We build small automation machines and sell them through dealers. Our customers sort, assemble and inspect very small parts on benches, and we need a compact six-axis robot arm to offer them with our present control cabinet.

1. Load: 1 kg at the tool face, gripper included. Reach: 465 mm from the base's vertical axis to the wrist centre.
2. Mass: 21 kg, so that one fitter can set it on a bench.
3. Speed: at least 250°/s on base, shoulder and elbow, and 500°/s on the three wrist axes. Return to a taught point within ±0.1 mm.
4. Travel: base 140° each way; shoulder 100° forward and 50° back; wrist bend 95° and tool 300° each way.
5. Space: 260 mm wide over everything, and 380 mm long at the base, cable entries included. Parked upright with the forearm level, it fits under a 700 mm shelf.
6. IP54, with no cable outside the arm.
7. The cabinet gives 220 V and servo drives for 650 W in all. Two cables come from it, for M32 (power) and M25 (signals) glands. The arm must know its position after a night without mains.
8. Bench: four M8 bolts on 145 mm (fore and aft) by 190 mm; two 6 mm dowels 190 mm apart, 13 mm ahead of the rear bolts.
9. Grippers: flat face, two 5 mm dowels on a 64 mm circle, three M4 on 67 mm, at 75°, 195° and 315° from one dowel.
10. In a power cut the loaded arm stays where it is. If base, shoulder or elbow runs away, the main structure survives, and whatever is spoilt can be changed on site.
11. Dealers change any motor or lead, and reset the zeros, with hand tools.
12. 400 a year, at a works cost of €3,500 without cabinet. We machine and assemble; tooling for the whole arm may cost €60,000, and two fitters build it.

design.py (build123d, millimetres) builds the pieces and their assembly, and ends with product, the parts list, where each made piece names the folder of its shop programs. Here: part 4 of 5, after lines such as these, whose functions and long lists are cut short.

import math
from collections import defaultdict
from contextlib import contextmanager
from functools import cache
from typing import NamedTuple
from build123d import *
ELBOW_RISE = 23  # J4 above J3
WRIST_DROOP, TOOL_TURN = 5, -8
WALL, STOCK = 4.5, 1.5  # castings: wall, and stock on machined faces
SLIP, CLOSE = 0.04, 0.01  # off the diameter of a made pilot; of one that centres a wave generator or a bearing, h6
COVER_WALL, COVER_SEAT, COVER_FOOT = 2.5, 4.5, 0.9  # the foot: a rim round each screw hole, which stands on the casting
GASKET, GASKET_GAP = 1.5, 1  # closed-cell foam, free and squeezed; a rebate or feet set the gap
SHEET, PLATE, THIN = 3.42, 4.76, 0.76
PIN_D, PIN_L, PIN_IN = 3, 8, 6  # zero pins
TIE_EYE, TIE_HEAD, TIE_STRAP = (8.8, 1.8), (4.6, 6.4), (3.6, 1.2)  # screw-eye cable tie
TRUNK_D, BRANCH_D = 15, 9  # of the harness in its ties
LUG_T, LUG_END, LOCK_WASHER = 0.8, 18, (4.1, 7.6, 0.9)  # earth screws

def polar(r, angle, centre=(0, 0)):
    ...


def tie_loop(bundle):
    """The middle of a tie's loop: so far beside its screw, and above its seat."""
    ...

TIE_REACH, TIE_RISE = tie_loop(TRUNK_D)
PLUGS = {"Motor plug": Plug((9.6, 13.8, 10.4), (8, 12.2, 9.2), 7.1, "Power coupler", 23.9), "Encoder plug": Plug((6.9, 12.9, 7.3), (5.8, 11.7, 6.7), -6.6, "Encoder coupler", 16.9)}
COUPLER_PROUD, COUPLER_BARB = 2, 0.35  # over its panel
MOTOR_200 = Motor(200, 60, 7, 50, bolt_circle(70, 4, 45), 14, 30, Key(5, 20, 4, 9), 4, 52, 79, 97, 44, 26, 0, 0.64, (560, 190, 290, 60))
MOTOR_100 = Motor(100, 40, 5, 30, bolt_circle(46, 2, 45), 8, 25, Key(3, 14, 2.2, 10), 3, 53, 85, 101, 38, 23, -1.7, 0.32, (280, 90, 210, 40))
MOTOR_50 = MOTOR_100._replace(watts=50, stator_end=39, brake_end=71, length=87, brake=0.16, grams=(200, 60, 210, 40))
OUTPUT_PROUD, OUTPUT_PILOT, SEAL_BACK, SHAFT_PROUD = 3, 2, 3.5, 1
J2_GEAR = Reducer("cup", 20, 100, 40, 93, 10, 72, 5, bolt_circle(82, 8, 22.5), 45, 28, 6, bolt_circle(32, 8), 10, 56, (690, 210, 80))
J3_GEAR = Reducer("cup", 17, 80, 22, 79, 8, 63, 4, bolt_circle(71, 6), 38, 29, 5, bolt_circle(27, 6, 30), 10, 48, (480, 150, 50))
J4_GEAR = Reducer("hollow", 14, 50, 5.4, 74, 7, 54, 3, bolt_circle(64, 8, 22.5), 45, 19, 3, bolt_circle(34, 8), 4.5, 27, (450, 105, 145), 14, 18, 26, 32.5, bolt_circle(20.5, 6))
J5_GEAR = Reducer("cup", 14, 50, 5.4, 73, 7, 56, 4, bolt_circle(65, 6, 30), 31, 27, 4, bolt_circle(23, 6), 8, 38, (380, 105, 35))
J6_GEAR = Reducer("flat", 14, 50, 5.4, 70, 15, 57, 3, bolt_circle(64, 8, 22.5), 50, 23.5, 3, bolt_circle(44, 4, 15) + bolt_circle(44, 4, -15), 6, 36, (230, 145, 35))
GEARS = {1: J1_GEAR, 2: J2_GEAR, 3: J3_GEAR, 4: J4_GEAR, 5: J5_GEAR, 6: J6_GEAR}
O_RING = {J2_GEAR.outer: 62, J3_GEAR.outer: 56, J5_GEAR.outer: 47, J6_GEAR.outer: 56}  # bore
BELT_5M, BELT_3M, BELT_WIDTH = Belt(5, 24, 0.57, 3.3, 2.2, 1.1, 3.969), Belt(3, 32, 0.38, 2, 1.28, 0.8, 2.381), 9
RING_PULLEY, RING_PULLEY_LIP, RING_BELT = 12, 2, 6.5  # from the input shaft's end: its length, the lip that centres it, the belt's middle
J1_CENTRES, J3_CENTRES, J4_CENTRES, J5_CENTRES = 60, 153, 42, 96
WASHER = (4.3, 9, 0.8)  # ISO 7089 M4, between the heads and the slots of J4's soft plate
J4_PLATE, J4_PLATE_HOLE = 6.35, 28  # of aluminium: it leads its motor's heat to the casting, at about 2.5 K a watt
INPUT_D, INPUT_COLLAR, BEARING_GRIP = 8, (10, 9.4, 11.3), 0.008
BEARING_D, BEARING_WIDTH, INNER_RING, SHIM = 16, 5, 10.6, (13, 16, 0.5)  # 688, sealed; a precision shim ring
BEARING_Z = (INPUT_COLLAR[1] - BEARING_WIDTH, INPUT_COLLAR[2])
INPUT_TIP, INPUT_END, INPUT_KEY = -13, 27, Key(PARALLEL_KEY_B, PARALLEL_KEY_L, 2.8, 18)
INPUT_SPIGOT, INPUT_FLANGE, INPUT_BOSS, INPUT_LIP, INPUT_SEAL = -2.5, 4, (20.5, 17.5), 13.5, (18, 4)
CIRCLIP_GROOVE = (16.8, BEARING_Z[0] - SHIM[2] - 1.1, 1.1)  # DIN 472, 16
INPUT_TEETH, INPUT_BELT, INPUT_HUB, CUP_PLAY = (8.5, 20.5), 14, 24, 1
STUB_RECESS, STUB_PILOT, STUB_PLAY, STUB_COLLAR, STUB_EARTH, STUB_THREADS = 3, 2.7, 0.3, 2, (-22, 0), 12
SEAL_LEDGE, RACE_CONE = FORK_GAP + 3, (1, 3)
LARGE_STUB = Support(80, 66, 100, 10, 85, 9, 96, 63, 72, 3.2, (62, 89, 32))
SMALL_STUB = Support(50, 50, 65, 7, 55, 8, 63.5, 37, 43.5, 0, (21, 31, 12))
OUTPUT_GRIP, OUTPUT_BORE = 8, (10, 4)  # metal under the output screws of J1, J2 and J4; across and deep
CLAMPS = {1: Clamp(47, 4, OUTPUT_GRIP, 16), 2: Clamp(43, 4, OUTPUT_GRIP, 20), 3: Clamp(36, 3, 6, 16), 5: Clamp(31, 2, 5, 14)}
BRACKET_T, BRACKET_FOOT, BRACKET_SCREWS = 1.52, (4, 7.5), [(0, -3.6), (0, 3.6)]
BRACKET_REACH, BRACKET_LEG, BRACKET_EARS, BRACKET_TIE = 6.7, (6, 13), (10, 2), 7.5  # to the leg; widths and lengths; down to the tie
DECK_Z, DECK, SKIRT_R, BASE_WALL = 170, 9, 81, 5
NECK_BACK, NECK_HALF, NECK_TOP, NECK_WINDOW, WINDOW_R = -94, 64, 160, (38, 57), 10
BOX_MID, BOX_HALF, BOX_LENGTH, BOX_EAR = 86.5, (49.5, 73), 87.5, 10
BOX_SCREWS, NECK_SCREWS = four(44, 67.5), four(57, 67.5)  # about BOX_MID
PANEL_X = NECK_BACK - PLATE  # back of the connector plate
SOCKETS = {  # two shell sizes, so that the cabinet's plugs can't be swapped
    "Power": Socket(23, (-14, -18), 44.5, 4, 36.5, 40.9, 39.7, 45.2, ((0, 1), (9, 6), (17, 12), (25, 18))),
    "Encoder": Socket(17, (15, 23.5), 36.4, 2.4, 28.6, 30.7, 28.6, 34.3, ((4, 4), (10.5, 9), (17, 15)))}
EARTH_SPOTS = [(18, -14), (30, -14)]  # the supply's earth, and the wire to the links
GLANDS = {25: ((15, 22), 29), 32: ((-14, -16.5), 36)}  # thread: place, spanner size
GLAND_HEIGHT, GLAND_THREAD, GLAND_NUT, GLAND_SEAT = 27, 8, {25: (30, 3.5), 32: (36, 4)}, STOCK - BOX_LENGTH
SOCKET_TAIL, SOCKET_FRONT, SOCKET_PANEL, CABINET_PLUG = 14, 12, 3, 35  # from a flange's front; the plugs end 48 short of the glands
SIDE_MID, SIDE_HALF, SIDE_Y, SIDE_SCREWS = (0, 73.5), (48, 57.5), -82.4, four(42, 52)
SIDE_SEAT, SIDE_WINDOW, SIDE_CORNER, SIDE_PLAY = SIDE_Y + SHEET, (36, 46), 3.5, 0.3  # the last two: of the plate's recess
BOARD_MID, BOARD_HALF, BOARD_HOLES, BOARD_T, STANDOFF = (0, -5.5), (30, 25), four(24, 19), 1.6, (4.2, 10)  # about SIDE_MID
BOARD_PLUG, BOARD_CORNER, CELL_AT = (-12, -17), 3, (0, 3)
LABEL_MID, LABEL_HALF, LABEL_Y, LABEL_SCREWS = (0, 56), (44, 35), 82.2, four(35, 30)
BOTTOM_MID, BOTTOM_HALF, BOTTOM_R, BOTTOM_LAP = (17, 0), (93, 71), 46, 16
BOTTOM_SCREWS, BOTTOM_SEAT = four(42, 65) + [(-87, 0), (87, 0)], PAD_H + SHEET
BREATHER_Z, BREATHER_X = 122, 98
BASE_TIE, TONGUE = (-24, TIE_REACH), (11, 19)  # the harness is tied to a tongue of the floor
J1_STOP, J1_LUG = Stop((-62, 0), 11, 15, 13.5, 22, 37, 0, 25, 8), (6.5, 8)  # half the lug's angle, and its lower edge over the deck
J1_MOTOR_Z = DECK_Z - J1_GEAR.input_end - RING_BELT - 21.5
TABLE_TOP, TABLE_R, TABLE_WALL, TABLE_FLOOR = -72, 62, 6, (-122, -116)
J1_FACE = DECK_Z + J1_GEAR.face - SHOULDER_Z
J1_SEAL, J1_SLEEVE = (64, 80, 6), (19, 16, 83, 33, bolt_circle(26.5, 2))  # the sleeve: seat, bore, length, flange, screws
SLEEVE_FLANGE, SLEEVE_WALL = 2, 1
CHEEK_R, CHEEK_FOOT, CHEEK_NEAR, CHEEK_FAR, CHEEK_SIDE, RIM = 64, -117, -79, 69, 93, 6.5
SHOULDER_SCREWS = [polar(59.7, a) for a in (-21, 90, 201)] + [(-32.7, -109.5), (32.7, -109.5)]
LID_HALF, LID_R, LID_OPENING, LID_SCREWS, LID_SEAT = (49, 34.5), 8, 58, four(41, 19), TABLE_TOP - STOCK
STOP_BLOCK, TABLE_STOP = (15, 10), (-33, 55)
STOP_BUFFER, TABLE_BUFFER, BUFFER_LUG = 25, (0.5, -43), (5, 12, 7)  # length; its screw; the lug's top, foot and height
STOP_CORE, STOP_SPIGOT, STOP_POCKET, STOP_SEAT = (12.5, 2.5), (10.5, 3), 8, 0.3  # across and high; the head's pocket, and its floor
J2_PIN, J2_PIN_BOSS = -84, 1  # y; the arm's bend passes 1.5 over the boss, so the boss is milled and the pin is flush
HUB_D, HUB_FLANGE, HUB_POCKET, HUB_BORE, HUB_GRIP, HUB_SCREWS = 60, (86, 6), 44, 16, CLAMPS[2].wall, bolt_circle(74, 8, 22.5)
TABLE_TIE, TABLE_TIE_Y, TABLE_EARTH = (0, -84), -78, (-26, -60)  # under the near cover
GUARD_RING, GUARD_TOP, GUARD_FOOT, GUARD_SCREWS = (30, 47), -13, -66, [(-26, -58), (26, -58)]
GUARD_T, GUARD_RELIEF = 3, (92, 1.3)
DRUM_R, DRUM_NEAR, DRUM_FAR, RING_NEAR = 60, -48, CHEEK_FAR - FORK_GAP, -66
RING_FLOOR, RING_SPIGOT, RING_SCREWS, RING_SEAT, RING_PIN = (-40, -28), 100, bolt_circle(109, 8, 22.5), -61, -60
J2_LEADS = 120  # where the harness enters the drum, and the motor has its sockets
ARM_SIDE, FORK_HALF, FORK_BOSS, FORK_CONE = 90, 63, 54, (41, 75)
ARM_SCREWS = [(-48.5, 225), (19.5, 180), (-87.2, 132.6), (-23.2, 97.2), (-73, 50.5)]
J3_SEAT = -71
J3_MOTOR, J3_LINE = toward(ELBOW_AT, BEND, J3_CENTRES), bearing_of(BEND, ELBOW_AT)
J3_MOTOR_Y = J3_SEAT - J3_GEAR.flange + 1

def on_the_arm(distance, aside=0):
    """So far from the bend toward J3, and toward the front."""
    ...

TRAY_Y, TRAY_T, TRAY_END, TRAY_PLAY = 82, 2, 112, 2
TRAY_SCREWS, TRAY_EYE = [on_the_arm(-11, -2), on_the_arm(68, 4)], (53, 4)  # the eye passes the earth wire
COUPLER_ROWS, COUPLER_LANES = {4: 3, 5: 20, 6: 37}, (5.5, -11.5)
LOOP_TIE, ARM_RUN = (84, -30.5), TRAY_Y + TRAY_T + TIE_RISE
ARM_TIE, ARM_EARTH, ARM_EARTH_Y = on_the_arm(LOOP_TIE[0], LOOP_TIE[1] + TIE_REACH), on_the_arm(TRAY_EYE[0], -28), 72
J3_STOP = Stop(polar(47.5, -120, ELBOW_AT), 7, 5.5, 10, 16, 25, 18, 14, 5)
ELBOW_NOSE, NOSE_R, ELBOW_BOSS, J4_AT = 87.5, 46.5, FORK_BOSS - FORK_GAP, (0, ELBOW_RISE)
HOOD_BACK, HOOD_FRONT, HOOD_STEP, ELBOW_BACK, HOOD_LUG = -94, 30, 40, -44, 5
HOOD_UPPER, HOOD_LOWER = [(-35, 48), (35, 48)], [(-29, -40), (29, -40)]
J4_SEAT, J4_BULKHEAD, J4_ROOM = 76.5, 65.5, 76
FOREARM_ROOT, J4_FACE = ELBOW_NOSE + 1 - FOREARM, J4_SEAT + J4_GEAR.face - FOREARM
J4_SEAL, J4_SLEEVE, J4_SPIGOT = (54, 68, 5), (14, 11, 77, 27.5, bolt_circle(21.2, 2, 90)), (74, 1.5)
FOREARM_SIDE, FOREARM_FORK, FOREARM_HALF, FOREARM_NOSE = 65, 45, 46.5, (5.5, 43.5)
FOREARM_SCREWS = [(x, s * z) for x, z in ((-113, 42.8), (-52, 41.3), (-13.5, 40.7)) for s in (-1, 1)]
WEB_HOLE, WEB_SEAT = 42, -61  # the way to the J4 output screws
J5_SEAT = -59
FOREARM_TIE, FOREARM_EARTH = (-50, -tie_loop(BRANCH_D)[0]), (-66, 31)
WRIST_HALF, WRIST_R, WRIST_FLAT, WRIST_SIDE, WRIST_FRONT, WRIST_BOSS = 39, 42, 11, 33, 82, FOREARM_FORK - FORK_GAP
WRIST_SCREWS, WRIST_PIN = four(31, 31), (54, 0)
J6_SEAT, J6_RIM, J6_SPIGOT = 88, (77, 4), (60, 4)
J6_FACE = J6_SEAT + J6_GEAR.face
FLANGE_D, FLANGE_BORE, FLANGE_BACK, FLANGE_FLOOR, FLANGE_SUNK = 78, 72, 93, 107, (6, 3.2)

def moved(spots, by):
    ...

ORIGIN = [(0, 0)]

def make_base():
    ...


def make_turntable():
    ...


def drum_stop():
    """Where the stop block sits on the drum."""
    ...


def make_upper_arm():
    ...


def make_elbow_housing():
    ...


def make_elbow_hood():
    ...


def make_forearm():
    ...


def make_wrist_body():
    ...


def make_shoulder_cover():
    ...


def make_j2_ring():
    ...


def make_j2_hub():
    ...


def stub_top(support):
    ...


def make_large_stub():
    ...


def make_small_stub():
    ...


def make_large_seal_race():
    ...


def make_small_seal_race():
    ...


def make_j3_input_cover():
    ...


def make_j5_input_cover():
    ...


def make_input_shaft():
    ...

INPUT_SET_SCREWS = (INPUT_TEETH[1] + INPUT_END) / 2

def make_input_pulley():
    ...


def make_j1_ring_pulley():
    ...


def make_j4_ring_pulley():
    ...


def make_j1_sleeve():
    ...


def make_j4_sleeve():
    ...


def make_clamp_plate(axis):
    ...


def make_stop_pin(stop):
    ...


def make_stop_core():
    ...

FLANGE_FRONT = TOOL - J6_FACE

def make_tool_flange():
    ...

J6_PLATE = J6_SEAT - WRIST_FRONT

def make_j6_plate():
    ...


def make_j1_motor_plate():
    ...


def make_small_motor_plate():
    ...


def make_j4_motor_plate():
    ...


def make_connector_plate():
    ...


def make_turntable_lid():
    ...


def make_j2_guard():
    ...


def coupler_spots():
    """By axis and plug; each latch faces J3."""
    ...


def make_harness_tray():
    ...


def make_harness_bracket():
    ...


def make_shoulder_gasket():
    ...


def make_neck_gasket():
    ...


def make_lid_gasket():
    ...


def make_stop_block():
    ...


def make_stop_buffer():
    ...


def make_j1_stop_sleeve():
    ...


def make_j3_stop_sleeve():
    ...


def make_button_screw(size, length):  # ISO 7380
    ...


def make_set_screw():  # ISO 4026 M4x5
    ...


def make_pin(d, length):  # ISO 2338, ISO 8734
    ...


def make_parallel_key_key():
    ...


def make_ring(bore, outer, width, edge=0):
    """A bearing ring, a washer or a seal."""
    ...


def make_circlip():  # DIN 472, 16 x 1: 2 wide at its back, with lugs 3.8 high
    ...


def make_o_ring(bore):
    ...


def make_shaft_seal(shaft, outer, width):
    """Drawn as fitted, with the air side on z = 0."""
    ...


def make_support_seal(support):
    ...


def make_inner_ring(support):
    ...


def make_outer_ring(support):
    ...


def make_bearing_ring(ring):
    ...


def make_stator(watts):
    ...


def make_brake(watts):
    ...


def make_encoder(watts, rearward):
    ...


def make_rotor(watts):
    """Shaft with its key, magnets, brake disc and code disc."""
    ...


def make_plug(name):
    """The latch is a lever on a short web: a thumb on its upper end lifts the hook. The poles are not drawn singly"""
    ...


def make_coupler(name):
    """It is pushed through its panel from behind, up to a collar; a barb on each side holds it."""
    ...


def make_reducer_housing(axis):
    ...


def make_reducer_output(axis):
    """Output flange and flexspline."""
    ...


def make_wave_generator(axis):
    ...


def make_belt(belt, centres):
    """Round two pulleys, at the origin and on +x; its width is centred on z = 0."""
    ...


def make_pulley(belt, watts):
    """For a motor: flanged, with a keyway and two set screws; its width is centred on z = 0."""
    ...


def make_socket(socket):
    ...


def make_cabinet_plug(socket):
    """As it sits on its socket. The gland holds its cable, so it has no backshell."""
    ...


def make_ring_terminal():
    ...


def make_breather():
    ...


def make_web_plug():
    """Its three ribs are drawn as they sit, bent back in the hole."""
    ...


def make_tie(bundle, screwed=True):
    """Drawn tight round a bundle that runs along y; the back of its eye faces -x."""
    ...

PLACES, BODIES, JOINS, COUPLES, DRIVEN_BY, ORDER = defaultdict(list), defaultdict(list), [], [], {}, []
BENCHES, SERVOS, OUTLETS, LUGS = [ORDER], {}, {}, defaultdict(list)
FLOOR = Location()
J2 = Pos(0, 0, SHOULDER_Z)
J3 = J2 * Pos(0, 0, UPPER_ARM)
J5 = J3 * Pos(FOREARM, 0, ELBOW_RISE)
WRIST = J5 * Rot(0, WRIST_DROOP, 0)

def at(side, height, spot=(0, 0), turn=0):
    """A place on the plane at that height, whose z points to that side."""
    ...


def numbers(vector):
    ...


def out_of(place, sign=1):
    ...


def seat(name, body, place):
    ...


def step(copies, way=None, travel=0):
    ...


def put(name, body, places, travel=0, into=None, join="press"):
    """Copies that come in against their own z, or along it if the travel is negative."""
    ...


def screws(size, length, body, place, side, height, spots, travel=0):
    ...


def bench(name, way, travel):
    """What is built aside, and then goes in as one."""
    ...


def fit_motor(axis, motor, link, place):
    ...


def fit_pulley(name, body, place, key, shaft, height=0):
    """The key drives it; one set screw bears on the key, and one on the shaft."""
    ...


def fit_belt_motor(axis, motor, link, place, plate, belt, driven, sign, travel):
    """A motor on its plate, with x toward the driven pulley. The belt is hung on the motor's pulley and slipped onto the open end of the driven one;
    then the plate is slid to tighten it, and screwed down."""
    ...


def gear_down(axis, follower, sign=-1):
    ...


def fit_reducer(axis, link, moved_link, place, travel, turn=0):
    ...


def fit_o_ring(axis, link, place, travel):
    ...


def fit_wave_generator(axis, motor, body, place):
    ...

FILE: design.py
def fit_hollow_reducer(axis, link, moved_link, place):
    """With its ring pulley; gives the pulley, and the middle of its teeth."""
    gear, body = GEARS[axis], f"J{axis} input"
    end = place * at("-Z", -gear.input_end)
    with bench(f"J{axis} reducer", out_of(place), 90):
        step([seat(f"J{axis} reducer housing", link, place), seat(f"J{axis} reducer output", moved_link, place), seat(f"J{axis} wave generator", body, place)])
        pulley = put(f"J{axis} ring pulley", body, end, 20)
        screws(3, 16, body, end, "+Z", RING_PULLEY, gear.in_holes)
    screws(gear.screw, 14, link, place, "+Z", gear.flange, gear.holes)
    gear_down(axis, body)
    return pulley, end * Pos(0, 0, RING_BELT)


def fit_clamp_plate(axis, link, place, travel):
    gear, clamp = GEARS[axis], CLAMPS[axis]
    put(f"J{axis} clamp plate", link, place * Pos(0, 0, gear.face + clamp.wall), travel)
    screws(gear.out_screw, clamp.screw, link, place, "+Z", gear.face + clamp.wall + clamp.thick, gear.out_holes, travel)


def fit_sleeve(axis, sleeve, link, place, travel):
    gear = GEARS[axis]
    put(f"J{axis} sleeve", link, place * Pos(0, 0, gear.face + OUTPUT_GRIP), travel + 90)
    screws(3, 8, link, place, "+Z", gear.face + OUTPUT_GRIP + SLEEVE_FLANGE, sleeve[4], travel)


def fit_input(axis, link, place, turn):
    """Cover, shaft and wave generator behind a cup reducer; gives the pulley, and the middle of its belt."""
    gear, body = GEARS[axis], f"J{axis} input"
    back = place * at("-Z", gear.back)
    shaft_place = back * Rot(0, 0, turn)
    fit_o_ring(axis, link, place, -40)
    with bench(f"J{axis} input", out_of(back), 60):
        cover = put(f"J{axis} input cover", link, back)
        with bench(f"J{axis} input shaft", out_of(back, -1), 50):
            shaft = put("Input shaft", body, shaft_place)
            for z, sign in zip(BEARING_Z, (-1, 1)):
                rings = [seat(f"Bearing 688 {ring} ring", owner, back * Pos(0, 0, z)) for ring, owner in (("inner", body), ("outer", link))]
                step(rings, out_of(back, sign), 30)
                JOINS.append([rings[0], shaft, "press"])
        put("Shim ring", link, back * Pos(0, 0, BEARING_Z[0] - SHIM[2]), -25)
        put("Circlip", link, back * Pos(0, 0, CIRCLIP_GROOVE[1] + 0.05), -25, cover, "snap")
        put("Input lip seal", link, back * at("-Z", INPUT_SPIGOT + INPUT_SEAL[1]), 25, cover)
        fit_wave_generator(axis, MOTOR_100, body, place * Rot(0, 0, -turn))
        put("Input key", body, shaft_place * Pos(INPUT_KEY.floor, 0, INPUT_KEY.start + INPUT_KEY.length / 2) * Rot(0, 90, 0), 15)
        pulley = fit_pulley("Input pulley", body, shaft_place, INPUT_KEY, INPUT_D - SLIP, INPUT_SET_SCREWS)
    screws(gear.screw, 20, link, back, "+Z", INPUT_FLANGE, gear.holes)
    return pulley, shaft_place * Pos(0, 0, INPUT_BELT)


def fit_support(size, support, cheek, outer, inner, place):
    """Seal, race, bearing and stub in the far cheek of a fork; the race goes into the seal by itself, in full view. Gives the stub's top."""
    put(f"{size} lip seal", outer, place * Pos(0, 0, SEAL_LEDGE), 40, cheek)
    put(f"{size} seal race", inner, place, 40)
    with bench(f"{inner} stub", out_of(place), 50):
        put(f"{size} stub", inner, place)
        rings = [seat(f"{size} bearing {ring} ring", owner, place * Pos(0, 0, support.race_length)) for ring, owner in (("inner", inner), ("outer", outer))]
        step(rings, out_of(place, -1), 30)
    screws(3, 35, inner, place, "+Z", stub_top(support) - support.sunk, support.holes)
    return place * Pos(0, 0, stub_top(support))


def fit_pin(piece, link, place, depth=PIN_IN):
    put("Zero pin", link, place * Pos(0, 0, -depth), 20, piece)


def fit_tie(bundle, link, place, screw=8, turns=(0,)):
    """Ties that share a screw lie eye on eye."""
    for layer, turn in enumerate(turns):
        eye = place * at("+Z", layer * TIE_EYE[1], turn=turn)
        step([seat(f"Cable tie {bundle}", link, eye * Location(Plane((0, *tie_loop(bundle)), (0, 0, 1), (0, 1, 0))))], out_of(place), 40)
    screws(4, screw, link, place, "+Z", len(turns) * TIE_EYE[1], ORIGIN)


def tied_radius(support, bundle):
    """From a stub's axis to the middle of the tie that goes round the harness and the bracket's leg."""
    return support.bracket[0] - BRACKET_REACH - math.sqrt(bundle ** 2 - BRACKET_LEG[0] ** 2) / 2


def fit_bracket(bundle, support, link, top):
    """It holds the harness on the turning side of a joint."""
    foot = top * Pos(*support.bracket)
    bracket = put("Harness bracket", link, foot, 30)
    put("Button screw", link, [foot * Pos(*spot, BRACKET_T) for spot in BRACKET_SCREWS], 30)
    tie = seat(f"Plain tie {bundle}", link, top * Pos(tied_radius(support, bundle), 0, -BRACKET_TIE) * Rot(90, 0, 0))
    BENCHES[-1].append({"put": [tie], "in_place": "tied"})
    JOINS.append([tie, bracket, "tie"])


def fit_earth(link, place, length):
    """A lug on bare metal, under a screw of its own."""
    put("Earth terminal", link, place, 20)
    put("Lock washer", link, place * Pos(0, 0, LUG_T), 20)
    screws(4, length, link, place, "+Z", LUG_T + LOCK_WASHER[2], ORIGIN)
    LUGS[link].append(place)


def fit_stop(name, link, place, travel=30):
    with bench(f"stop {len(PLACES['Stop core']) + 1}", out_of(place), travel):
        core = put("Stop core", link, place)
        put(name, link, place, 15, core, "overmould")  # not slipped on, but pressed and cured round the core
    put("Stop screw", link, place * Pos(0, 0, STOP_SEAT), 40)


def fit_stop_pin(axis, stop, casting, link, place, travel):
    pin = put(f"J{axis} stop pin", link, place, travel, casting)
    put(f"J{axis} stop sleeve", link, place * Pos(0, 0, stop.proud - stop.sleeve_length), 20, pin)


def fit_gasket(name, link, face, travel=50):
    """Gives the place of what lies on it."""
    put(name, link, face * Pos(0, 0, (GASKET_GAP - GASKET) / 2), travel)
    return face * Pos(0, 0, GASKET_GAP)


def fit_cover(name, link, place, size, spots):
    put(name, link, place, 50)
    screws(size, 12, link, place, "+Z", COVER_SEAT, spots)


# base and J1
base = put("Base", "base", FLOOR)
J1_UNIT, J1_SERVO = at("+Z", DECK_Z), at("+Z", J1_MOTOR_Z, (J1_CENTRES, 0), 180)
fit_belt_motor(1, MOTOR_200, "base", J1_SERVO, "J1 motor plate", BELT_5M, fit_hollow_reducer(1, "base", "turntable", J1_UNIT), -1, 160)
fit_stop_pin(1, J1_STOP, base, "base", at("+Z", DECK_Z, J1_STOP.spot), 50)
put("Breather", "base", at("+X", BREATHER_X, (0, BREATHER_Z)), 30)

# turntable
with bench("turntable", [0, 0, 1], 50):
    turntable = put("Turntable", "turntable", J2)
    put("J1 lip seal", "turntable", J2 * at("+Z", J1_FACE - SEAL_BACK - J1_SEAL[2]), -30, turntable)
    fit_pin(turntable, "turntable", J2 * at("+X", CHEEK_R + J2_PIN_BOSS, (J2_PIN, 0)), PIN_L)
fit_clamp_plate(1, "turntable", J1_UNIT, 190)
fit_sleeve(1, J1_SLEEVE, "turntable", J1_UNIT, 190)
lid = fit_gasket("Lid gasket", "turntable", J2 * at("+Z", LID_SEAT - GASKET_GAP), 150)
put("Turntable lid", "turntable", lid, 150)
screws(4, 10, "turntable", lid, "+Z", SHEET, LID_SCREWS, 150)
for name, spot in (("Stop buffer", TABLE_BUFFER), ("Stop block", TABLE_STOP)):
    fit_stop(name, "turntable", J2 * at("+Z", TABLE_TOP, spot), 150)

# upper arm and J2; the ring and the flanges of the reducers are bedded in flange sealant
J2_RING, J2_UNIT, J2_SERVO = J2 * at("-Y", DRUM_NEAR), J2 * at("-Y", RING_FLOOR[0] - J2_GEAR.flange), J2 * at("-Y", RING_FLOOR[1], turn=J2_LEADS)
with bench("upper arm", [0, 0, 1], 150):
    upper_arm = put("Upper arm", "upper arm", J2)
    with bench("J2 drive", out_of(J2_RING), 170):
        fit_motor(2, MOTOR_200, "upper arm", J2_SERVO)
        ring = put("J2 ring", "upper arm", J2_RING, 50)
        screws(4, 14, "upper arm", J2_SERVO, "-Z", -MOTOR_200.flange, MOTOR_200.holes, 100)
        fit_wave_generator(2, MOTOR_200, "J2 rotor", J2_UNIT * Rot(0, 0, J2_LEADS))
        fit_o_ring(2, "upper arm", J2_UNIT, 40)
        fit_reducer(2, "upper arm", "turntable", J2_UNIT, 50)
        screws(J2_GEAR.screw, 20, "upper arm", J2_UNIT, "+Z", 0, J2_GEAR.holes)
        fit_pin(ring, "upper arm", J2 * at("+X", DRUM_R, (RING_PIN, 0)))
    screws(4, 20, "upper arm", J2, "-Y", RING_SEAT, RING_SCREWS)
    fit_stop("Stop block", "upper arm", J2 * Location(drum_stop()))
    fit_stop_pin(3, J3_STOP, upper_arm, "upper arm", J2 * at("-Y", FORK_BOSS, J3_STOP.spot), -50)
hub = J2 * at("-Y", -CHEEK_SIDE)
put("J2 hub", "turntable", hub, 30)
fit_clamp_plate(2, "turntable", J2_UNIT, 50)
screws(5, 14, "turntable", hub, "+Z", HUB_FLANGE[1], HUB_SCREWS)
J2_STUB = fit_support("Large", LARGE_STUB, turntable, "turntable", "upper arm", J2 * at("+Y", DRUM_FAR, turn=J2_LEADS))

# elbow and J3
J3_UNIT, J3_SERVO = J3 * at("+Y", J3_SEAT), J2 * at("-Y", J3_MOTOR_Y, J3_MOTOR, J3_LINE)
elbow = put("Elbow housing", "elbow", J3, 120)
fit_reducer(3, "upper arm", "elbow", J3_UNIT, -60)
fit_clamp_plate(3, "elbow", J3_UNIT, 150)
fit_belt_motor(3, MOTOR_100, "upper arm", J3_SERVO, "Small motor plate", BELT_3M, fit_input(3, "upper arm", J3_UNIT, J3_LINE), 1, 130)
J3_STUB = fit_support("Small", SMALL_STUB, upper_arm, "upper arm", "elbow", J3 * at("+Y", ELBOW_BOSS))

# forearm and J4
J4_UNIT, J4_SERVO = J3 * at("+X", J4_SEAT, J4_AT), J3 * at("+X", HOOD_FRONT - J4_PLATE, (0, ELBOW_RISE - J4_CENTRES), 90)
fit_belt_motor(4, MOTOR_50, "elbow", J4_SERVO, "J4 motor plate", BELT_3M, fit_hollow_reducer(4, "elbow", "forearm", J4_UNIT), -1, 160)
with bench("forearm", [1, 0, 0], 30):
    forearm = put("Forearm", "forearm", J5)
    put("J4 lip seal", "forearm", J5 * at("+X", J4_FACE - SEAL_BACK - J4_SEAL[2]), -20, forearm)
screws(J4_GEAR.out_screw, 12, "forearm", J4_UNIT, "+Z", J4_GEAR.face + OUTPUT_GRIP, J4_GEAR.out_holes, 210)
fit_sleeve(4, J4_SLEEVE, "forearm", J4_UNIT, 210)
put("Web plug", "forearm", J5 * at("+X", WEB_SEAT), 130, forearm)

# wrist and J5
J5_UNIT, J5_SERVO = J5 * at("+Y", J5_SEAT), J5 * at("-Y", -FOREARM_SIDE, (-J5_CENTRES, 0))
with bench("wrist", [1, 0, 0], 110):
    fit_pin(put("Wrist body", "wrist", WRIST), "wrist", WRIST * at("-Y", -WRIST_HALF, WRIST_PIN))
fit_reducer(5, "forearm", "wrist", J5_UNIT, -50, WRIST_DROOP)
fit_clamp_plate(5, "wrist", WRIST * at("+Y", J5_SEAT), 110)
fit_belt_motor(5, MOTOR_50, "forearm", J5_SERVO, "Small motor plate", BELT_3M, fit_input(5, "forearm", J5_UNIT, 0), 1, 110)
J5_STUB = fit_support("Small", SMALL_STUB, forearm, "forearm", "wrist", WRIST * at("+Y", WRIST_BOSS, turn=180))

# J6 and the tool flange; the plate is bedded in flange sealant
J6_FRONT, J6_UNIT, J6_SERVO = (WRIST * at("+X", x) for x in (WRIST_FRONT, J6_SEAT, WRIST_FRONT - J6_SPIGOT[1]))
FLANGE = WRIST * at("+X", J6_FACE, turn=TOOL_TURN)
with bench("J6 drive", out_of(J6_UNIT), 110):
    fit_motor(6, MOTOR_50, "wrist", J6_SERVO)
    plate = put("J6 plate", "wrist", J6_FRONT, 40)
    screws(4, 10, "wrist", J6_SERVO, "-Z", -MOTOR_50.flange, MOTOR_50.holes, 100)
    fit_wave_generator(6, MOTOR_50, "J6 rotor", J6_UNIT)
    fit_o_ring(6, "wrist", J6_UNIT, 30)
    fit_reducer(6, "wrist", "flange", J6_UNIT, 30, TOOL_TURN)
    screws(J6_GEAR.screw, 20, "wrist", J6_UNIT, "+Z", J6_GEAR.flange, J6_GEAR.holes)
    fit_pin(plate, "wrist", J6_FRONT * at("-X", -WRIST_HALF, (0, J6_PLATE / 2)))
screws(4, 12, "wrist", J6_FRONT, "+Z", J6_PLATE, WRIST_SCREWS)
put("Tool flange", "flange", FLANGE, 30)
screws(J6_GEAR.out_screw, 8, "flange", FLANGE, "+Z", FLANGE_FRONT - FLANGE_SUNK[1], J6_GEAR.out_holes)

# The harness comes in two tested halves, which meet at the couplers on the tray; each lead of J4, J5 and J6 is changed by itself. It is tied on both sides of every joint.
# No housing passes a sleeve: the lower half is fed down from the upper arm through J2 and J1, and the leads of J5 and J6 forward through J4, with bare crimped contacts,
# which are then clicked into their housings. To change the J1 belt the sockets are taken off the plate, and the belt passes over them;
# for the J4 belt the leads are unplugged at the tray and drawn into the elbow.
for axis, (encoder, places) in OUTLETS.items():
    for name, place in zip(PLUGS, places):
        put(name, SERVOS[axis][0], place, 15, encoder, "snap")
PANEL = at("+X", PANEL_X, (0, BOX_MID))
fit_gasket("Neck gasket", "base", at("-X", NECK_BACK + GASKET_GAP, (0, BOX_MID)))
with bench("connector plate", [-1, 0, 0], 40):
    put("Connector plate", "base", PANEL)
    for name, socket in SOCKETS.items():
        put(f"{name} socket", "base", PANEL * at("-Z", PLATE, socket.spot), -30)
        screws(3, 8, "base", PANEL, "+Z", PLATE + socket.thick, moved(socket.screws, socket.spot))
    for spot in EARTH_SPOTS:
        fit_earth("base", PANEL * at("+Z", PLATE, spot, -90), 6)
screws(5, 12, "base", PANEL, "-Z", 0, NECK_SCREWS)
fit_tie(TRUNK_D, "base", at("+Z", TONGUE[1], BASE_TIE, 180))
ORDER[-2:] = [{"put": entry["put"], "path": [[0, 0, 30], [0, -130, 0]]} for entry in ORDER[-2:]]  # through the side window
fit_tie(TRUNK_D, "turntable", J2 * at("-Y", TABLE_TIE_Y, TABLE_TIE, 180))
fit_earth("turntable", J2 * at("-Y", -CHEEK_SIDE, TABLE_EARTH, -70), 8)
guard = J2 * Rot(0, 0, 180) * at("-Y", -CHEEK_SIDE)
put("J2 guard", "turntable", guard, 30)

put("Sunk screw", "turntable", [guard * at("+Z", GUARD_T, spot) for spot in GUARD_SCREWS], 30)
fit_bracket(TRUNK_D, LARGE_STUB, "upper arm", J2_STUB)
fit_earth("upper arm", J2 * at("+Y", ARM_EARTH_Y, ARM_EARTH, J3_LINE - 90), 8)
COUPLERS, SOCKETED = {key: J2 * at("+Y", TRAY_Y + TRAY_T + COUPLER_PROUD, spot, J3_LINE) for key, spot in coupler_spots().items()}, {}
with bench("tray", [0, 1, 0], 60):
    tray = put("Harness tray", "upper arm", J2 * at("-Y", TRAY_Y + TRAY_T))
    for (axis, name), place in COUPLERS.items():
        SOCKETED[axis, name] = put(PLUGS[name].coupler, "upper arm", place, -15, tray, "snap")
screws(4, 8, "upper arm", J2, "+Y", TRAY_Y + TRAY_T, TRAY_SCREWS)
fit_tie(TRUNK_D, "upper arm", J2 * at("+Y", TRAY_Y + TRAY_T, ARM_TIE, J3_LINE + 180), 10)
for (axis, name), place in COUPLERS.items():
    put(name, "upper arm", place, 15, SOCKETED[axis, name], "snap")
fit_bracket(TRUNK_D, SMALL_STUB, "elbow", J3_STUB)
fit_earth("elbow", J3_STUB * at("+Z", 0, STUB_EARTH, 40), 8)
fit_tie(BRANCH_D, "forearm", J5 * at("+Y", FOREARM_SIDE, FOREARM_TIE, 180), 10, (0, 180))  # one ends the twist of J4, the other begins the loop of J5
fit_earth("forearm", J5 * at("+Y", FOREARM_SIDE, FOREARM_EARTH), 8)
fit_bracket(BRANCH_D, SMALL_STUB, "wrist", J5_STUB)
fit_earth("wrist", J5_STUB * at("+Z", 0, STUB_EARTH, 40), 8)

# hood and covers; the hood lies bare on its lower joint; a bead of silicone fills the relief of the upper one, and is run along the seam
step([seat("Elbow hood", "elbow", J3)], [-1, 0, 0], 130)
screws(3, 12, "elbow", J3, "-X", HOOD_FRONT - HOOD_LUG, HOOD_UPPER, 130)
screws(3, 12, "elbow", J3, "-X", ELBOW_BACK - HOOD_LUG, HOOD_LOWER, 70)
for turn in (0, 180):
    fit_cover("Shoulder cover", "turntable", fit_gasket("Shoulder gasket", "turntable", J2 * Rot(0, 0, turn) * at("-Y", -CHEEK_SIDE)), 4, SHOULDER_SCREWS)
    fit_cover("Forearm cover", "forearm", fit_gasket("Forearm gasket", "forearm", J5 * Rot(turn, 0, 0) * at("-Y", -FOREARM_SIDE)), 3, FOREARM_SCREWS)
fit_cover("Near arm cover", "upper arm", fit_gasket("Arm gasket", "upper arm", J2 * at("-Y", -ARM_SIDE)), 4, ARM_SCREWS)
fit_gasket("Arm gasket", "upper arm", J2 * at("-Y", ARM_SIDE + GASKET_GAP), -50)
fit_cover("Far arm cover", "upper arm", J2 * Rot(0, 0, 180) * at("-Y", -ARM_SIDE - GASKET_GAP), 4, [(-x, z) for x, z in ARM_SCREWS])

# plates of the base, and the rear box
bottom = fit_gasket("Bottom gasket", "base", at("-Z", BOTTOM_SEAT + GASKET_GAP, BOTTOM_MID))
put("Bottom plate", "base", bottom, 40)
put("Sunk screw", "base", [bottom * at("+Z", SHEET, spot) for spot in BOTTOM_SCREWS], 30)
side = fit_gasket("Side gasket", "base", at("-Y", SIDE_SEAT + GASKET_GAP, SIDE_MID))
BOARD = side * at("-Z", SHEET - STANDOFF[1], BOARD_MID)
with bench("side plate", [0, -1, 0], 50):
    side_plate = put("Side plate", "base", side)
    put("Standoff", "base", [side * at("-Z", SHEET, spot) for spot in moved(BOARD_HOLES, BOARD_MID)], -20, side_plate)  # clinched
    put("Battery board", "base", BOARD, 20)
    put("Button screw", "base", [BOARD * at("+Z", BOARD_T, spot) for spot in BOARD_HOLES], 30)
put("Sunk screw", "base", [side * at("+Z", SHEET, spot) for spot in SIDE_SCREWS], 30)
label = at("+Y", LABEL_Y, LABEL_MID)
put("Rating plate", "base", label, 30)
put("Button screw", "base", [label * at("+Z", THIN, spot) for spot in LABEL_SCREWS], 30)
BOX = Pos(PANEL_X, 0, BOX_MID)
for name, socket in SOCKETS.items():  # crimped to the cabinet's cables once these are through the glands
    put(f"Cabinet {name.lower()} plug", "base", PANEL * at("-Z", PLATE, socket.spot), 30)
fit_gasket("Box gasket", "base", at("-X", PANEL_X, (0, BOX_MID)))
with bench("rear box", [-1, 0, 0], 50):
    put("Rear box", "base", BOX)
    for thread, (spot, _) in GLANDS.items():
        gland = BOX * at("-X", GLAND_SEAT, spot)
        step([seat(f"Gland M{thread}", "base", gland), seat(f"Gland seal M{thread}", "base", gland * Pos(0, 0, 12))], [-1, 0, 0], 20)
        put(f"Locknut M{thread}", "base", BOX * at("+X", WALL - BOX_LENGTH, spot), 100)
screws(6, 25, "base", BOX, "-X", -BOX_EAR, BOX_SCREWS, 110)


# ================================================================ the harness
FRAMES = {"base": FLOOR, "turntable": J2, "upper arm": J2, "elbow": J3, "forearm": J5, "wrist": WRIST}
BRANCHES, EARTH_WIRE, BEND_FACTOR = ((3.5, "orange plastic"), (3, "grey plastic")), (1.6, "green and yellow plastic"), 3.2
# A bend that lies still has 3.2 diameters. The service loops of J2, J3 and J5 are laid with 8 of the thickest branch, at the corners named here.
LOOP_BEND, FLEXING = 28, ("table tie", "across", "cheek", "J2 bow", "J2 stub", "J3 stub", "front", "front turn", "back turn", "loop foot", "loop head", "J5 stub")
SETS_OUT = {"wrist": "forearm"}  # of the bend into the wrist's stub only the end turns with the wrist
# Where each motor's power and encoder branch, and the earth wire, lie in the bundle; the same in the wrist's loop, at J1, and under the strap of the table's tie
LAY, EARTH_LAY = {2: ((2.8, -4.7), (-3.3, -4.3)), 3: ((-5.2, -0.4), (-4.4, 2.8)), 4: ((5.2, -0.4), (4.4, 2.8)), 5: ((1.8, -1.4), (1.5, 1.9)), 6: ((-1.8, -1.4), (-1.5, 1.9))}, (0, 3.7)
LOOP_LAY, EARTH_AT_J1, EARTH_AT_TIE = ((0, -1.6), (0, 1.7), (-2.4, 2.4)), (0, 6.5), (0, -6.5)
# Degrees by which the lay turns on its way to these corners
TWIST = {"over J1": 54, "near side": 45, "near cheek": 45, "front": -36, "front turn": -35, "low": -35, "loop foot": -35, "loop head": -35, "J5 stub": -35}
BASE_RUN, TABLE_RUN, SHOULDER_RUN, FOREARM_RUN, LOOP_RUN = TONGUE[1] + TIE_RISE, TABLE_TIE_Y - TIE_RISE, 105, FOREARM_SIDE + tie_loop(BRANCH_D)[1], 90
LOOP_TIE_Y, LOOP_TIE_Z, LOOP_FRONT, LOOP_BACK = FOREARM_RUN + TIE_EYE[1], 2 * FOREARM_TIE[1], -34, -116
BASE_DROP, TAILS, TABLE_LOW, TABLE_HIGH, OVER_THE_PLUGS = -50, NECK_BACK + SOCKET_TAIL, TABLE_TIE[1] - TIE_REACH, -94, 108
J2_TIED, J3_TIED, J5_TIED = tied_radius(LARGE_STUB, TRUNK_D), tied_radius(SMALL_STUB, TRUNK_D), tied_radius(SMALL_STUB, BRANCH_D)
J2_TIE_Y, J2_SLANT = DRUM_FAR + stub_top(LARGE_STUB) - BRACKET_TIE, 17  # the harness passes this tie at a slant, outward round the encoder


def on(link, *corners):
    return [(link, (FRAMES[link] * Pos(*corner)).position, 0) for corner in corners]


def in_the_drum(r, y):
    x, z = polar(r, J2_LEADS)
    return x, y, z


def slanting(y):
    return in_the_drum(J2_TIED + (J2_TIE_Y - y) * math.tan(math.radians(J2_SLANT)), y)


def up_the_arm(distance, y, aside=0):
    x, z = on_the_arm(distance, aside)
    return x, y, z


def route(*legs):
    return {name: on(link, corner)[0] for link, corners in legs for name, corner in corners.items()}


# J2 bends a loop of 320 mm between its ties by 90 degrees each way; it slides on the guard, and its slack of 20 goes into the pedestal.
# J3 twists a loop of 335 mm, which lies on the tray; it is tied untwisted at the middle of the range, and so takes 360 degrees a metre each way.
# J5 twists a loop of 225 mm, which runs back under the far forearm cover and forward again; it is tied untwisted with the wrist straight.
# J1 and J4 twist the loose cores over 315 and 400 mm.
TRUNK = route(
    ("base", {"drop": (BASE_DROP, 0, 48), "floor": (BASE_DROP, 0, BASE_RUN), "under J1": (0, 0, BASE_RUN)}),
    ("turntable", {"over J1": (0, 0, TABLE_HIGH), "near side": (-22, -42, TABLE_HIGH), "near cheek": (-22, TABLE_RUN, TABLE_LOW), "table tie": (30, TABLE_RUN, TABLE_LOW),
                   "across": (22, -25, TABLE_HIGH), "cheek": (12, SHOULDER_RUN - 3, TABLE_HIGH), "J2 bow": in_the_drum(-24, SHOULDER_RUN)}),
    ("upper arm", {"J2 stub": slanting(SHOULDER_RUN), "past the plugs": slanting(72), "end wall": in_the_drum(26.4, 58), "drum": in_the_drum(44, 45), "bend": up_the_arm(-12, 53, 24)}))
ARM_LOOP = route(
    ("elbow", {"J3 tie": (J3_TIED, 50, 0), "J3 stub": (J3_TIED, ARM_RUN, 0)}),
    ("upper arm", {"front": up_the_arm(75, ARM_RUN, 16), "front turn": up_the_arm(-24, ARM_RUN, 29.5), "back turn": up_the_arm(-24, ARM_RUN, LOOP_TIE[1]), "arm tie": up_the_arm(101, ARM_RUN, LOOP_TIE[1]),
                   "over": up_the_arm(101, ARM_RUN + 4, -2), "couplers": up_the_arm(76, ARM_RUN + 7, -2)}))
ELBOW_RUN = route(
    ("elbow", {"J3 stub": (J3_TIED, 60, 0), "J3 tie": (J3_TIED, 31, 0), "elbow loop": (-40, 30, ELBOW_RISE), "behind J4": (-40, 0, ELBOW_RISE)}),
    ("forearm", {"past J4": (-121, 0, 0), "flank": (-121, FOREARM_RUN, 0), "forearm tie": (-34, FOREARM_RUN, 0)}))
LOOP = route(
    ("forearm", {"out": (-58, FOREARM_RUN + 1.7, 0), "down": (LOOP_FRONT, FOREARM_RUN + 1.7, 0), "low": (LOOP_FRONT, LOOP_TIE_Y, LOOP_TIE_Z + 2),
                 "loop foot": (LOOP_BACK, 79, -34), "loop head": (LOOP_BACK, 85, 36)}),
    ("wrist", {"J5 stub": (0.3 - J5_TIED, LOOP_RUN, 0), "J5 tie": (0.3 - J5_TIED, 53, 0)}))


def strand(way, offset, first, last):
    """The corners from first to last, for a cable that sets out so far beside the middle of the bundle."""
    points = [point for _, point, _ in way.values()]
    ways = [(b - a).normalized() for a, b in zip(points, points[1:])]
    offset, corners, names = Vector(*offset), [], list(way)
    for (name, (link, point, _)), before, after in zip(way.items(), ways[:1] + ways, ways + ways[-1:]):
        mitre, offset = (before + after).normalized(), offset.rotate(Axis((0, 0, 0), before), TWIST.get(name, 0))
        inward = after - before * after.dot(before)
        radius = LOOP_BEND - offset.dot(inward.normalized()) if name in FLEXING and inward.length > 0.001 else 0
        corners.append((link, point + offset - before * (offset.dot(mitre) / before.dot(mitre)), radius))
        offset -= mitre * (2 * offset.dot(mitre))
    return corners[names.index(first):names.index(last) + 1]


def cable(d, finish, corners):
    """Straight runs between the corners, and a bend at each."""
    points = [point for _, point, _ in corners]
    ways = [(b - a).normalized() for a, b in zip(points, points[1:])]
    through = [(corners[0][0], points[0], ways[0])]
    for (link, point, radius), before, after in zip(corners[1:], ways, ways[1:]):
        reach = (radius or BEND_FACTOR * d) * math.tan(math.radians(before.get_angle(after)) / 2)
        if reach > 0.01:
            through += [(SETS_OUT.get(link, link) if radius else link, point - before * reach, before), (link, point + after * reach, after)]
    through.append((corners[-1][0], points[-1], ways[-1]))
    return {"d": d, "finish": finish, "through": [[link, numbers(point), numbers(way)] for link, point, way in through]}


def from_socket(name, spot, x):
    y, z = moved([spot], SOCKETS[name].spot)[0]
    return on("base", (TAILS, y, BOX_MID + z), (x, y, BOX_MID + z))


def lead(link, place, end, reach, spot=(0, 0)):
    """Straight along z into a housing, at the level end."""
    return [(link, (place * Pos(*spot, z)).position, 0) for z in (end + reach, end)]


def into_plug(axis, kind, reach, spot=(0, 0)):
    return lead(SERVOS[axis][0], OUTLETS[axis][1][kind], list(PLUGS.values())[kind].body[2], reach, spot)


def lower_lead(axis, kind):
    """From the base to its motor, or to its coupler. kind 0: power and brake; 1: encoder."""
    side, (name, plug) = 2 * kind - 1, list(PLUGS.items())[kind]
    column, row = LAY[axis][kind] if axis in LAY else (0, 9 * side)
    start = from_socket(list(SOCKETS)[kind], (row, column), BASE_DROP + column)

    def trunk(last):
        return strand(TRUNK, (column, row), "floor", last)

    if axis == 1:
        run = on("base", (BASE_DROP, 28 * side, 34), (-18, 32 * side, 26), (-4, 22 * side, 15)) + into_plug(1, kind, 12 + 3 * kind)
    elif axis == 2:
        run = trunk("J2 stub") + into_plug(2, kind, 2 + 2 * kind, ((-3.3, -2)[kind], column - plug.side))
    elif axis == 3:
        run = trunk("drum") + on("upper arm", up_the_arm(-14, 45 - 4 * kind, 22 - 4 * kind)) + into_plug(3, kind, 12 - kind)
    else:
        run = trunk("bend") + lead("upper arm", COUPLERS[axis, name], -plug.tail, -13)
    return cable(*BRANCHES[kind], start + run)


def upper_lead(axis, kind):
    """From its coupler, round the service loop of J3, to its motor."""
    (column, row), (name, plug), lane = LAY[axis][kind], list(PLUGS.items())[kind], 4 * (axis - 5)
    start = lead("upper arm", COUPLERS[axis, name], plug.body[2], OVER_THE_PLUGS - TRAY_Y - TRAY_T - COUPLER_PROUD - plug.body[2], (0, lane))[::-1]
    start += on("upper arm", up_the_arm(54, OVER_THE_PLUGS, COUPLER_LANES[kind] + lane)) + strand(ARM_LOOP, (-column, 0, row), "J3 stub", "couplers")[::-1]

    def onward(last):
        return strand(ELBOW_RUN, (-column, 0, row), "J3 tie", last)

    if axis == 4:
        run = on("elbow", (J3_TIED - column, 35, row), (-38, 36.5, 22 + 4 * kind), (-49 - 10 * kind, 22 + 5 * kind, 26)) + into_plug(4, kind, 12 + 3 * kind)
    elif axis == 5:
        run = onward("flank") + on("forearm", (-32 - 3.5 * kind, FOREARM_RUN - column, row), (-32 - 3.5 * kind, 80, 28 - 3.5 * kind), (-83, 80, 28 - 3.5 * kind)) + into_plug(5, kind, 22)
    else:
        run = onward("flank") + strand(LOOP, (0, *LOOP_LAY[kind]), "out", "J5 tie") + into_plug(6, kind, 5 + 3 * kind, (0, 3.5 - 7 * kind))
    return cable(*BRANCHES[kind], start + run)


def into_lug(link, reach, number=0):
    return [(link, (LUGS[link][number] * Pos(LUG_END + run, 0, 2.2)).position, 0) for run in (reach, 0)]


def earth(way, first, last):
    column, row = EARTH_LAY
    return strand(way, (-column, 0, row), first, last)


# Each lug between base and wrist takes the wire that comes and the wire that goes on.
EARTH_LEGS = [
    from_socket("Power", (10, -8), -70) + on("base", (-70, 4, 42)) + into_lug("base", 12),
    into_lug("base", 12, 1)[::-1] + on("base", (-62, 30, 42), (BASE_DROP, 9, 44)) + strand(TRUNK, EARTH_AT_J1, "floor", "near side") + on("turntable", (-17, -94, -92)) + into_lug("turntable", 7),
    into_lug("turntable", 8)[::-1] + on("turntable", (-13, TABLE_RUN, TABLE_LOW - EARTH_AT_TIE[1])) + strand(TRUNK, EARTH_AT_TIE, "table tie", "table tie")
    + strand(TRUNK, EARTH_LAY, "across", "bend") + on("upper arm", up_the_arm(40, 62, 21)) + into_lug("upper arm", 26),
    into_lug("upper arm", 14)[::-1] + on("upper arm", up_the_arm(TRAY_EYE[0], 98, TRAY_EYE[1])) + earth(ARM_LOOP, "J3 stub", "couplers")[::-1] + on("elbow", (J3_TIED, 52, 4), (-5, 48, 6), (-5, 54, -14)) + into_lug("elbow", 9),
    into_lug("elbow", 9)[::-1] + on("elbow", (-7, 50, -10), (-7, 40, 10), (-16, 31, 19)) + earth(ELBOW_RUN, "elbow loop", "flank") + on("forearm", (-42, FOREARM_RUN, 3.7), (-42, 68, 16)) + into_lug("forearm", 6),
    into_lug("forearm", 9)[::-1] + on("forearm", (-25, 67.5, 20), (-27, 71, -8)) + strand(LOOP, (0, *LOOP_LAY[2]), "low", "J5 tie") + on("wrist", (3, 50, 14)) + into_lug("wrist", 6)]
# The battery lead hangs in a loop, so that the side plate is plugged in, and its cell changed, outside the base.
BATTERY_Y, BATTERY_LOW, BATTERY_BACK, BATTERY_HIGH = -44, 32, -40, 100
BATTERY_PLUG = (BOARD * Pos(*BOARD_PLUG, BOARD_T)).position
BATTERY_LEAD = on("base", tuple(BATTERY_PLUG), (BATTERY_PLUG.X, BATTERY_Y, BATTERY_PLUG.Z), (BATTERY_PLUG.X, BATTERY_Y, BATTERY_LOW),
                  (BATTERY_BACK, BATTERY_Y, BATTERY_LOW), (BATTERY_BACK, BATTERY_Y, BATTERY_HIGH)) + from_socket("Encoder", (-8, -4), -66)[::-1]
CABLES = [
    *(lower_lead(axis, kind) for axis in SERVOS for kind in (0, 1)),
    *(upper_lead(axis, kind) for axis in COUPLER_ROWS for kind in (0, 1)),
    *(cable(*EARTH_WIRE, leg) for leg in EARTH_LEGS),
    cable(2.4, "red plastic", BATTERY_LEAD)]


if __name__ == "__main__":
    assembly = Compound(children=[
        *[place * make_base() for place in PLACES["Base"]],  # Base
        *[place * make_reducer_housing(1) for place in PLACES["J1 reducer housing"]],  # J1 reducer housing
        *[place * make_reducer_output(1) for place in PLACES["J1 reducer output"]],  # J1 reducer output
        *[place * make_wave_generator(1) for place in PLACES["J1 wave generator"]],  # J1 wave generator
        *[place * make_j1_ring_pulley() for place in PLACES["J1 ring pulley"]],  # J1 ring pulley
        *[place * make_stator(200) for place in PLACES["200 W stator"]],  # 200 W stator
        *[place * make_brake(200) for place in PLACES["200 W brake"]],  # 200 W brake
        *[place * make_encoder(200, False) for place in PLACES["200 W encoder"]],  # 200 W encoder
        *[place * make_encoder(200, True) for place in PLACES["200 W rear encoder"]],  # 200 W rear encoder
        *[place * make_rotor(200) for place in PLACES["200 W rotor"]],  # 200 W rotor
        *[place * make_plug("Motor plug") for place in PLACES["Motor plug"]],  # Motor plug
        *[place * make_plug("Encoder plug") for place in PLACES["Encoder plug"]],  # Encoder plug
        *[place * make_j1_motor_plate() for place in PLACES["J1 motor plate"]],  # J1 motor plate
        *[place * make_pulley(BELT_5M, 200) for place in PLACES["Pulley 5M"]],  # Pulley 5M
        *[place * make_set_screw() for place in PLACES["Set screw"]],  # Set screw
        *[place * make_belt(BELT_5M, J1_CENTRES) for place in PLACES["J1 belt"]],  # J1 belt
        *[place * make_stop_pin(J1_STOP) for place in PLACES["J1 stop pin"]],  # J1 stop pin
        *[place * make_j1_stop_sleeve() for place in PLACES["J1 stop sleeve"]],  # J1 stop sleeve
        *[place * make_breather() for place in PLACES["Breather"]],  # Breather
        *[place * make_turntable() for place in PLACES["Turntable"]],  # Turntable
        *[place * make_shaft_seal(*J1_SEAL) for place in PLACES["J1 lip seal"]],  # J1 lip seal
        *[place * make_pin(PIN_D, PIN_L) for place in PLACES["Zero pin"]],  # Zero pin
        *[place * make_clamp_plate(1) for place in PLACES["J1 clamp plate"]],  # J1 clamp plate
        *[place * make_j1_sleeve() for place in PLACES["J1 sleeve"]],  # J1 sleeve
        *[place * make_lid_gasket() for place in PLACES["Lid gasket"]],  # Lid gasket
        *[place * make_turntable_lid() for place in PLACES["Turntable lid"]],  # Turntable lid
        *[place * make_stop_core() for place in PLACES["Stop core"]],  # Stop core
        *[place * make_stop_block() for place in PLACES["Stop block"]],  # Stop block
        *[place * make_stop_buffer() for place in PLACES["Stop buffer"]],  # Stop buffer
        *[place * make_button_screw(4, 10) for place in PLACES["Stop screw"]],  # Stop screw
        *[place * make_upper_arm() for place in PLACES["Upper arm"]],  # Upper arm
        *[place * make_stop_pin(J3_STOP) for place in PLACES["J3 stop pin"]],  # J3 stop pin
        *[place * make_j3_stop_sleeve() for place in PLACES["J3 stop sleeve"]],  # J3 stop sleeve
        *[place * make_j2_ring() for place in PLACES["J2 ring"]],  # J2 ring
        *[place * make_wave_generator(2) for place in PLACES["J2 wave generator"]],  # J2 wave generator
        *[place * make_o_ring(O_RING[J2_GEAR.outer]) for place in PLACES["J2 O-ring"]],  # J2 O-ring
        *[place * make_reducer_housing(2) for place in PLACES["J2 reducer housing"]],  # J2 reducer housing
        *[place * make_reducer_output(2) for place in PLACES["J2 reducer output"]],  # J2 reducer output
        *[place * make_j2_hub() for place in PLACES["J2 hub"]],  # J2 hub
        *[place * make_clamp_plate(2) for place in PLACES["J2 clamp plate"]],  # J2 clamp plate
        *[place * make_support_seal(LARGE_STUB) for place in PLACES["Large lip seal"]],  # Large lip seal
        *[place * make_large_stub() for place in PLACES["Large stub"]],  # Large stub
        *[place * make_inner_ring(LARGE_STUB) for place in PLACES["Large bearing inner ring"]],  # Large bearing inner ring
        *[place * make_outer_ring(LARGE_STUB) for place in PLACES["Large bearing outer ring"]],  # Large bearing outer ring
        *[place * make_large_seal_race() for place in PLACES["Large seal race"]],  # Large seal race
        *[place * make_elbow_housing() for place in PLACES["Elbow housing"]],  # Elbow housing
        *[place * make_reducer_housing(3) for place in PLACES["J3 reducer housing"]],  # J3 reducer housing
        *[place * make_reducer_output(3) for place in PLACES["J3 reducer output"]],  # J3 reducer output
        *[place * make_clamp_plate(3) for place in PLACES["J3 clamp plate"]],  # J3 clamp plate
        *[place * make_o_ring(O_RING[J3_GEAR.outer]) for place in PLACES["J3 O-ring"]],  # J3 O-ring
        *[place * make_j3_input_cover() for place in PLACES["J3 input cover"]],  # J3 input cover
        *[place * make_input_shaft() for place in PLACES["Input shaft"]],  # Input shaft
        *[place * make_bearing_ring("inner") for place in PLACES["Bearing 688 inner ring"]],  # Bearing 688 inner ring
        *[place * make_bearing_ring("outer") for place in PLACES["Bearing 688 outer ring"]],  # Bearing 688 outer ring
        *[place * make_ring(SHIM[0], SHIM[1] - SLIP, SHIM[2]) for place in PLACES["Shim ring"]],  # Shim ring
        *[place * make_circlip() for place in PLACES["Circlip"]],  # Circlip
        *[place * make_shaft_seal(INPUT_D - SLIP, *INPUT_SEAL) for place in PLACES["Input lip seal"]],  # Input lip seal
        *[place * make_parallel_key_key() for place in PLACES["Input key"]],  # Input key
        *[place * make_input_pulley() for place in PLACES["Input pulley"]],  # Input pulley
        *[place * make_wave_generator(3) for place in PLACES["J3 wave generator"]],  # J3 wave generator
        *[place * make_pulley(BELT_3M, 100) for place in PLACES["Pulley 3M"]],  # Pulley 3M
        *[place * make_stator(100) for place in PLACES["100 W stator"]],  # 100 W stator
        *[place * make_brake(100) for place in PLACES["100 W brake"]],  # 100 W brake
        *[place * make_encoder(100, True) for place in PLACES["100 W rear encoder"]],  # 100 W rear encoder
        *[place * make_rotor(100) for place in PLACES["100 W rotor"]],  # 100 W rotor
        *[place * make_small_motor_plate() for place in PLACES["Small motor plate"]],  # Small motor plate
        *[place * make_belt(BELT_3M, J3_CENTRES) for place in PLACES["J3 belt"]],  # J3 belt
        *[place * make_support_seal(SMALL_STUB) for place in PLACES["Small lip seal"]],  # Small lip seal
        *[place * make_small_stub() for place in PLACES["Small stub"]],  # Small stub
        *[place * make_inner_ring(SMALL_STUB) for place in PLACES["Small bearing inner ring"]],  # Small bearing inner ring
        *[place * make_outer_ring(SMALL_STUB) for place in PLACES["Small bearing outer ring"]],  # Small bearing outer ring
        *[place * make_small_seal_race() for place in PLACES["Small seal race"]],  # Small seal race
        *[place * make_reducer_housing(4) for place in PLACES["J4 reducer housing"]],  # J4 reducer housing
        *[place * make_reducer_output(4) for place in PLACES["J4 reducer output"]],  # J4 reducer output
        *[place * make_wave_generator(4) for place in PLACES["J4 wave generator"]],  # J4 wave generator
        *[place * make_j4_ring_pulley() for place in PLACES["J4 ring pulley"]],  # J4 ring pulley
        *[place * make_stator(50) for place in PLACES["50 W stator"]],  # 50 W stator
        *[place * make_brake(50) for place in PLACES["50 W brake"]],  # 50 W brake
        *[place * make_encoder(50, False) for place in PLACES["50 W encoder"]],  # 50 W encoder
        *[place * make_encoder(50, True) for place in PLACES["50 W rear encoder"]],  # 50 W rear encoder
        *[place * make_rotor(50) for place in PLACES["50 W rotor"]],  # 50 W rotor
        *[place * make_j4_motor_plate() for place in PLACES["J4 motor plate"]],  # J4 motor plate
        *[place * make_belt(BELT_3M, J4_CENTRES) for place in PLACES["J4 belt"]],  # J4 belt
        *[place * make_ring(*WASHER) for place in PLACES["Washer"]],  # Washer
        *[place * make_forearm() for place in PLACES["Forearm"]],  # Forearm
        *[place * make_shaft_seal(*J4_SEAL) for place in PLACES["J4 lip seal"]],  # J4 lip seal
        *[place * make_j4_sleeve() for place in PLACES["J4 sleeve"]],  # J4 sleeve
        *[place * make_web_plug() for place in PLACES["Web plug"]],  # Web plug
        *[place * make_wrist_body() for place in PLACES["Wrist body"]],  # Wrist body
        *[place * make_reducer_housing(5) for place in PLACES["J5 reducer housing"]],  # J5 reducer housing
        *[place * make_reducer_output(5) for place in PLACES["J5 reducer output"]],  # J5 reducer output
        *[place * make_clamp_plate(5) for place in PLACES["J5 clamp plate"]],  # J5 clamp plate
        *[place * make_o_ring(O_RING[J5_GEAR.outer]) for place in PLACES["J5 O-ring"]],  # J5 O-ring
        *[place * make_j5_input_cover() for place in PLACES["J5 input cover"]],  # J5 input cover
        *[place * make_wave_generator(5) for place in PLACES["J5 wave generator"]],  # J5 wave generator
        *[place * make_belt(BELT_3M, J5_CENTRES) for place in PLACES["J5 belt"]],  # J5 belt

        *[place * make_j6_plate() for place in PLACES["J6 plate"]],  # J6 plate
        *[place * make_wave_generator(6) for place in PLACES["J6 wave generator"]],  # J6 wave generator
        *[place * make_o_ring(O_RING[J6_GEAR.outer]) for place in PLACES["J6 O-ring"]],  # J6 O-ring
        *[place * make_reducer_housing(6) for place in PLACES["J6 reducer housing"]],  # J6 reducer housing
        *[place * make_reducer_output(6) for place in PLACES["J6 reducer output"]],  # J6 reducer output
        *[place * make_tool_flange() for place in PLACES["Tool flange"]],  # Tool flange
        *[place * make_neck_gasket() for place in PLACES["Neck gasket"]],  # Neck gasket
        *[place * make_connector_plate() for place in PLACES["Connector plate"]],  # Connector plate
        *[place * make_socket(SOCKETS["Power"]) for place in PLACES["Power socket"]],  # Power socket
        *[place * make_socket(SOCKETS["Encoder"]) for place in PLACES["Encoder socket"]],  # Encoder socket
        *[place * make_cabinet_plug(SOCKETS["Power"]) for place in PLACES["Cabinet power plug"]],  # Cabinet power plug
        *[place * make_cabinet_plug(SOCKETS["Encoder"]) for place in PLACES["Cabinet encoder plug"]],  # Cabinet encoder plug
        *[place * make_ring_terminal() for place in PLACES["Earth terminal"]],  # Earth terminal
        *[place * make_ring(*LOCK_WASHER) for place in PLACES["Lock washer"]],  # Lock washer
        *[place * make_tie(TRUNK_D) for place in PLACES["Cable tie 15"]],  # Cable tie 15
        *[place * make_tie(BRANCH_D) for place in PLACES["Cable tie 9"]],  # Cable tie 9
        *[place * make_harness_bracket() for place in PLACES["Harness bracket"]],  # Harness bracket
        *[place * make_tie(TRUNK_D, False) for place in PLACES["Plain tie 15"]],  # Plain tie 15
        *[place * make_tie(BRANCH_D, False) for place in PLACES["Plain tie 9"]],  # Plain tie 9
        *[place * make_j2_guard() for place in PLACES["J2 guard"]],  # J2 guard
        *[place * make_harness_tray() for place in PLACES["Harness tray"]],  # Harness tray
        *[place * make_coupler("Motor plug") for place in PLACES["Power coupler"]],  # Power coupler
        *[place * make_coupler("Encoder plug") for place in PLACES["Encoder coupler"]],  # Encoder coupler
        *[place * make_elbow_hood() for place in PLACES["Elbow hood"]],  # Elbow hood
        *[place * make_shoulder_gasket() for place in PLACES["Shoulder gasket"]],  # Shoulder gasket
        *[place * make_shoulder_cover() for place in PLACES["Shoulder cover"]],  # Shoulder cover
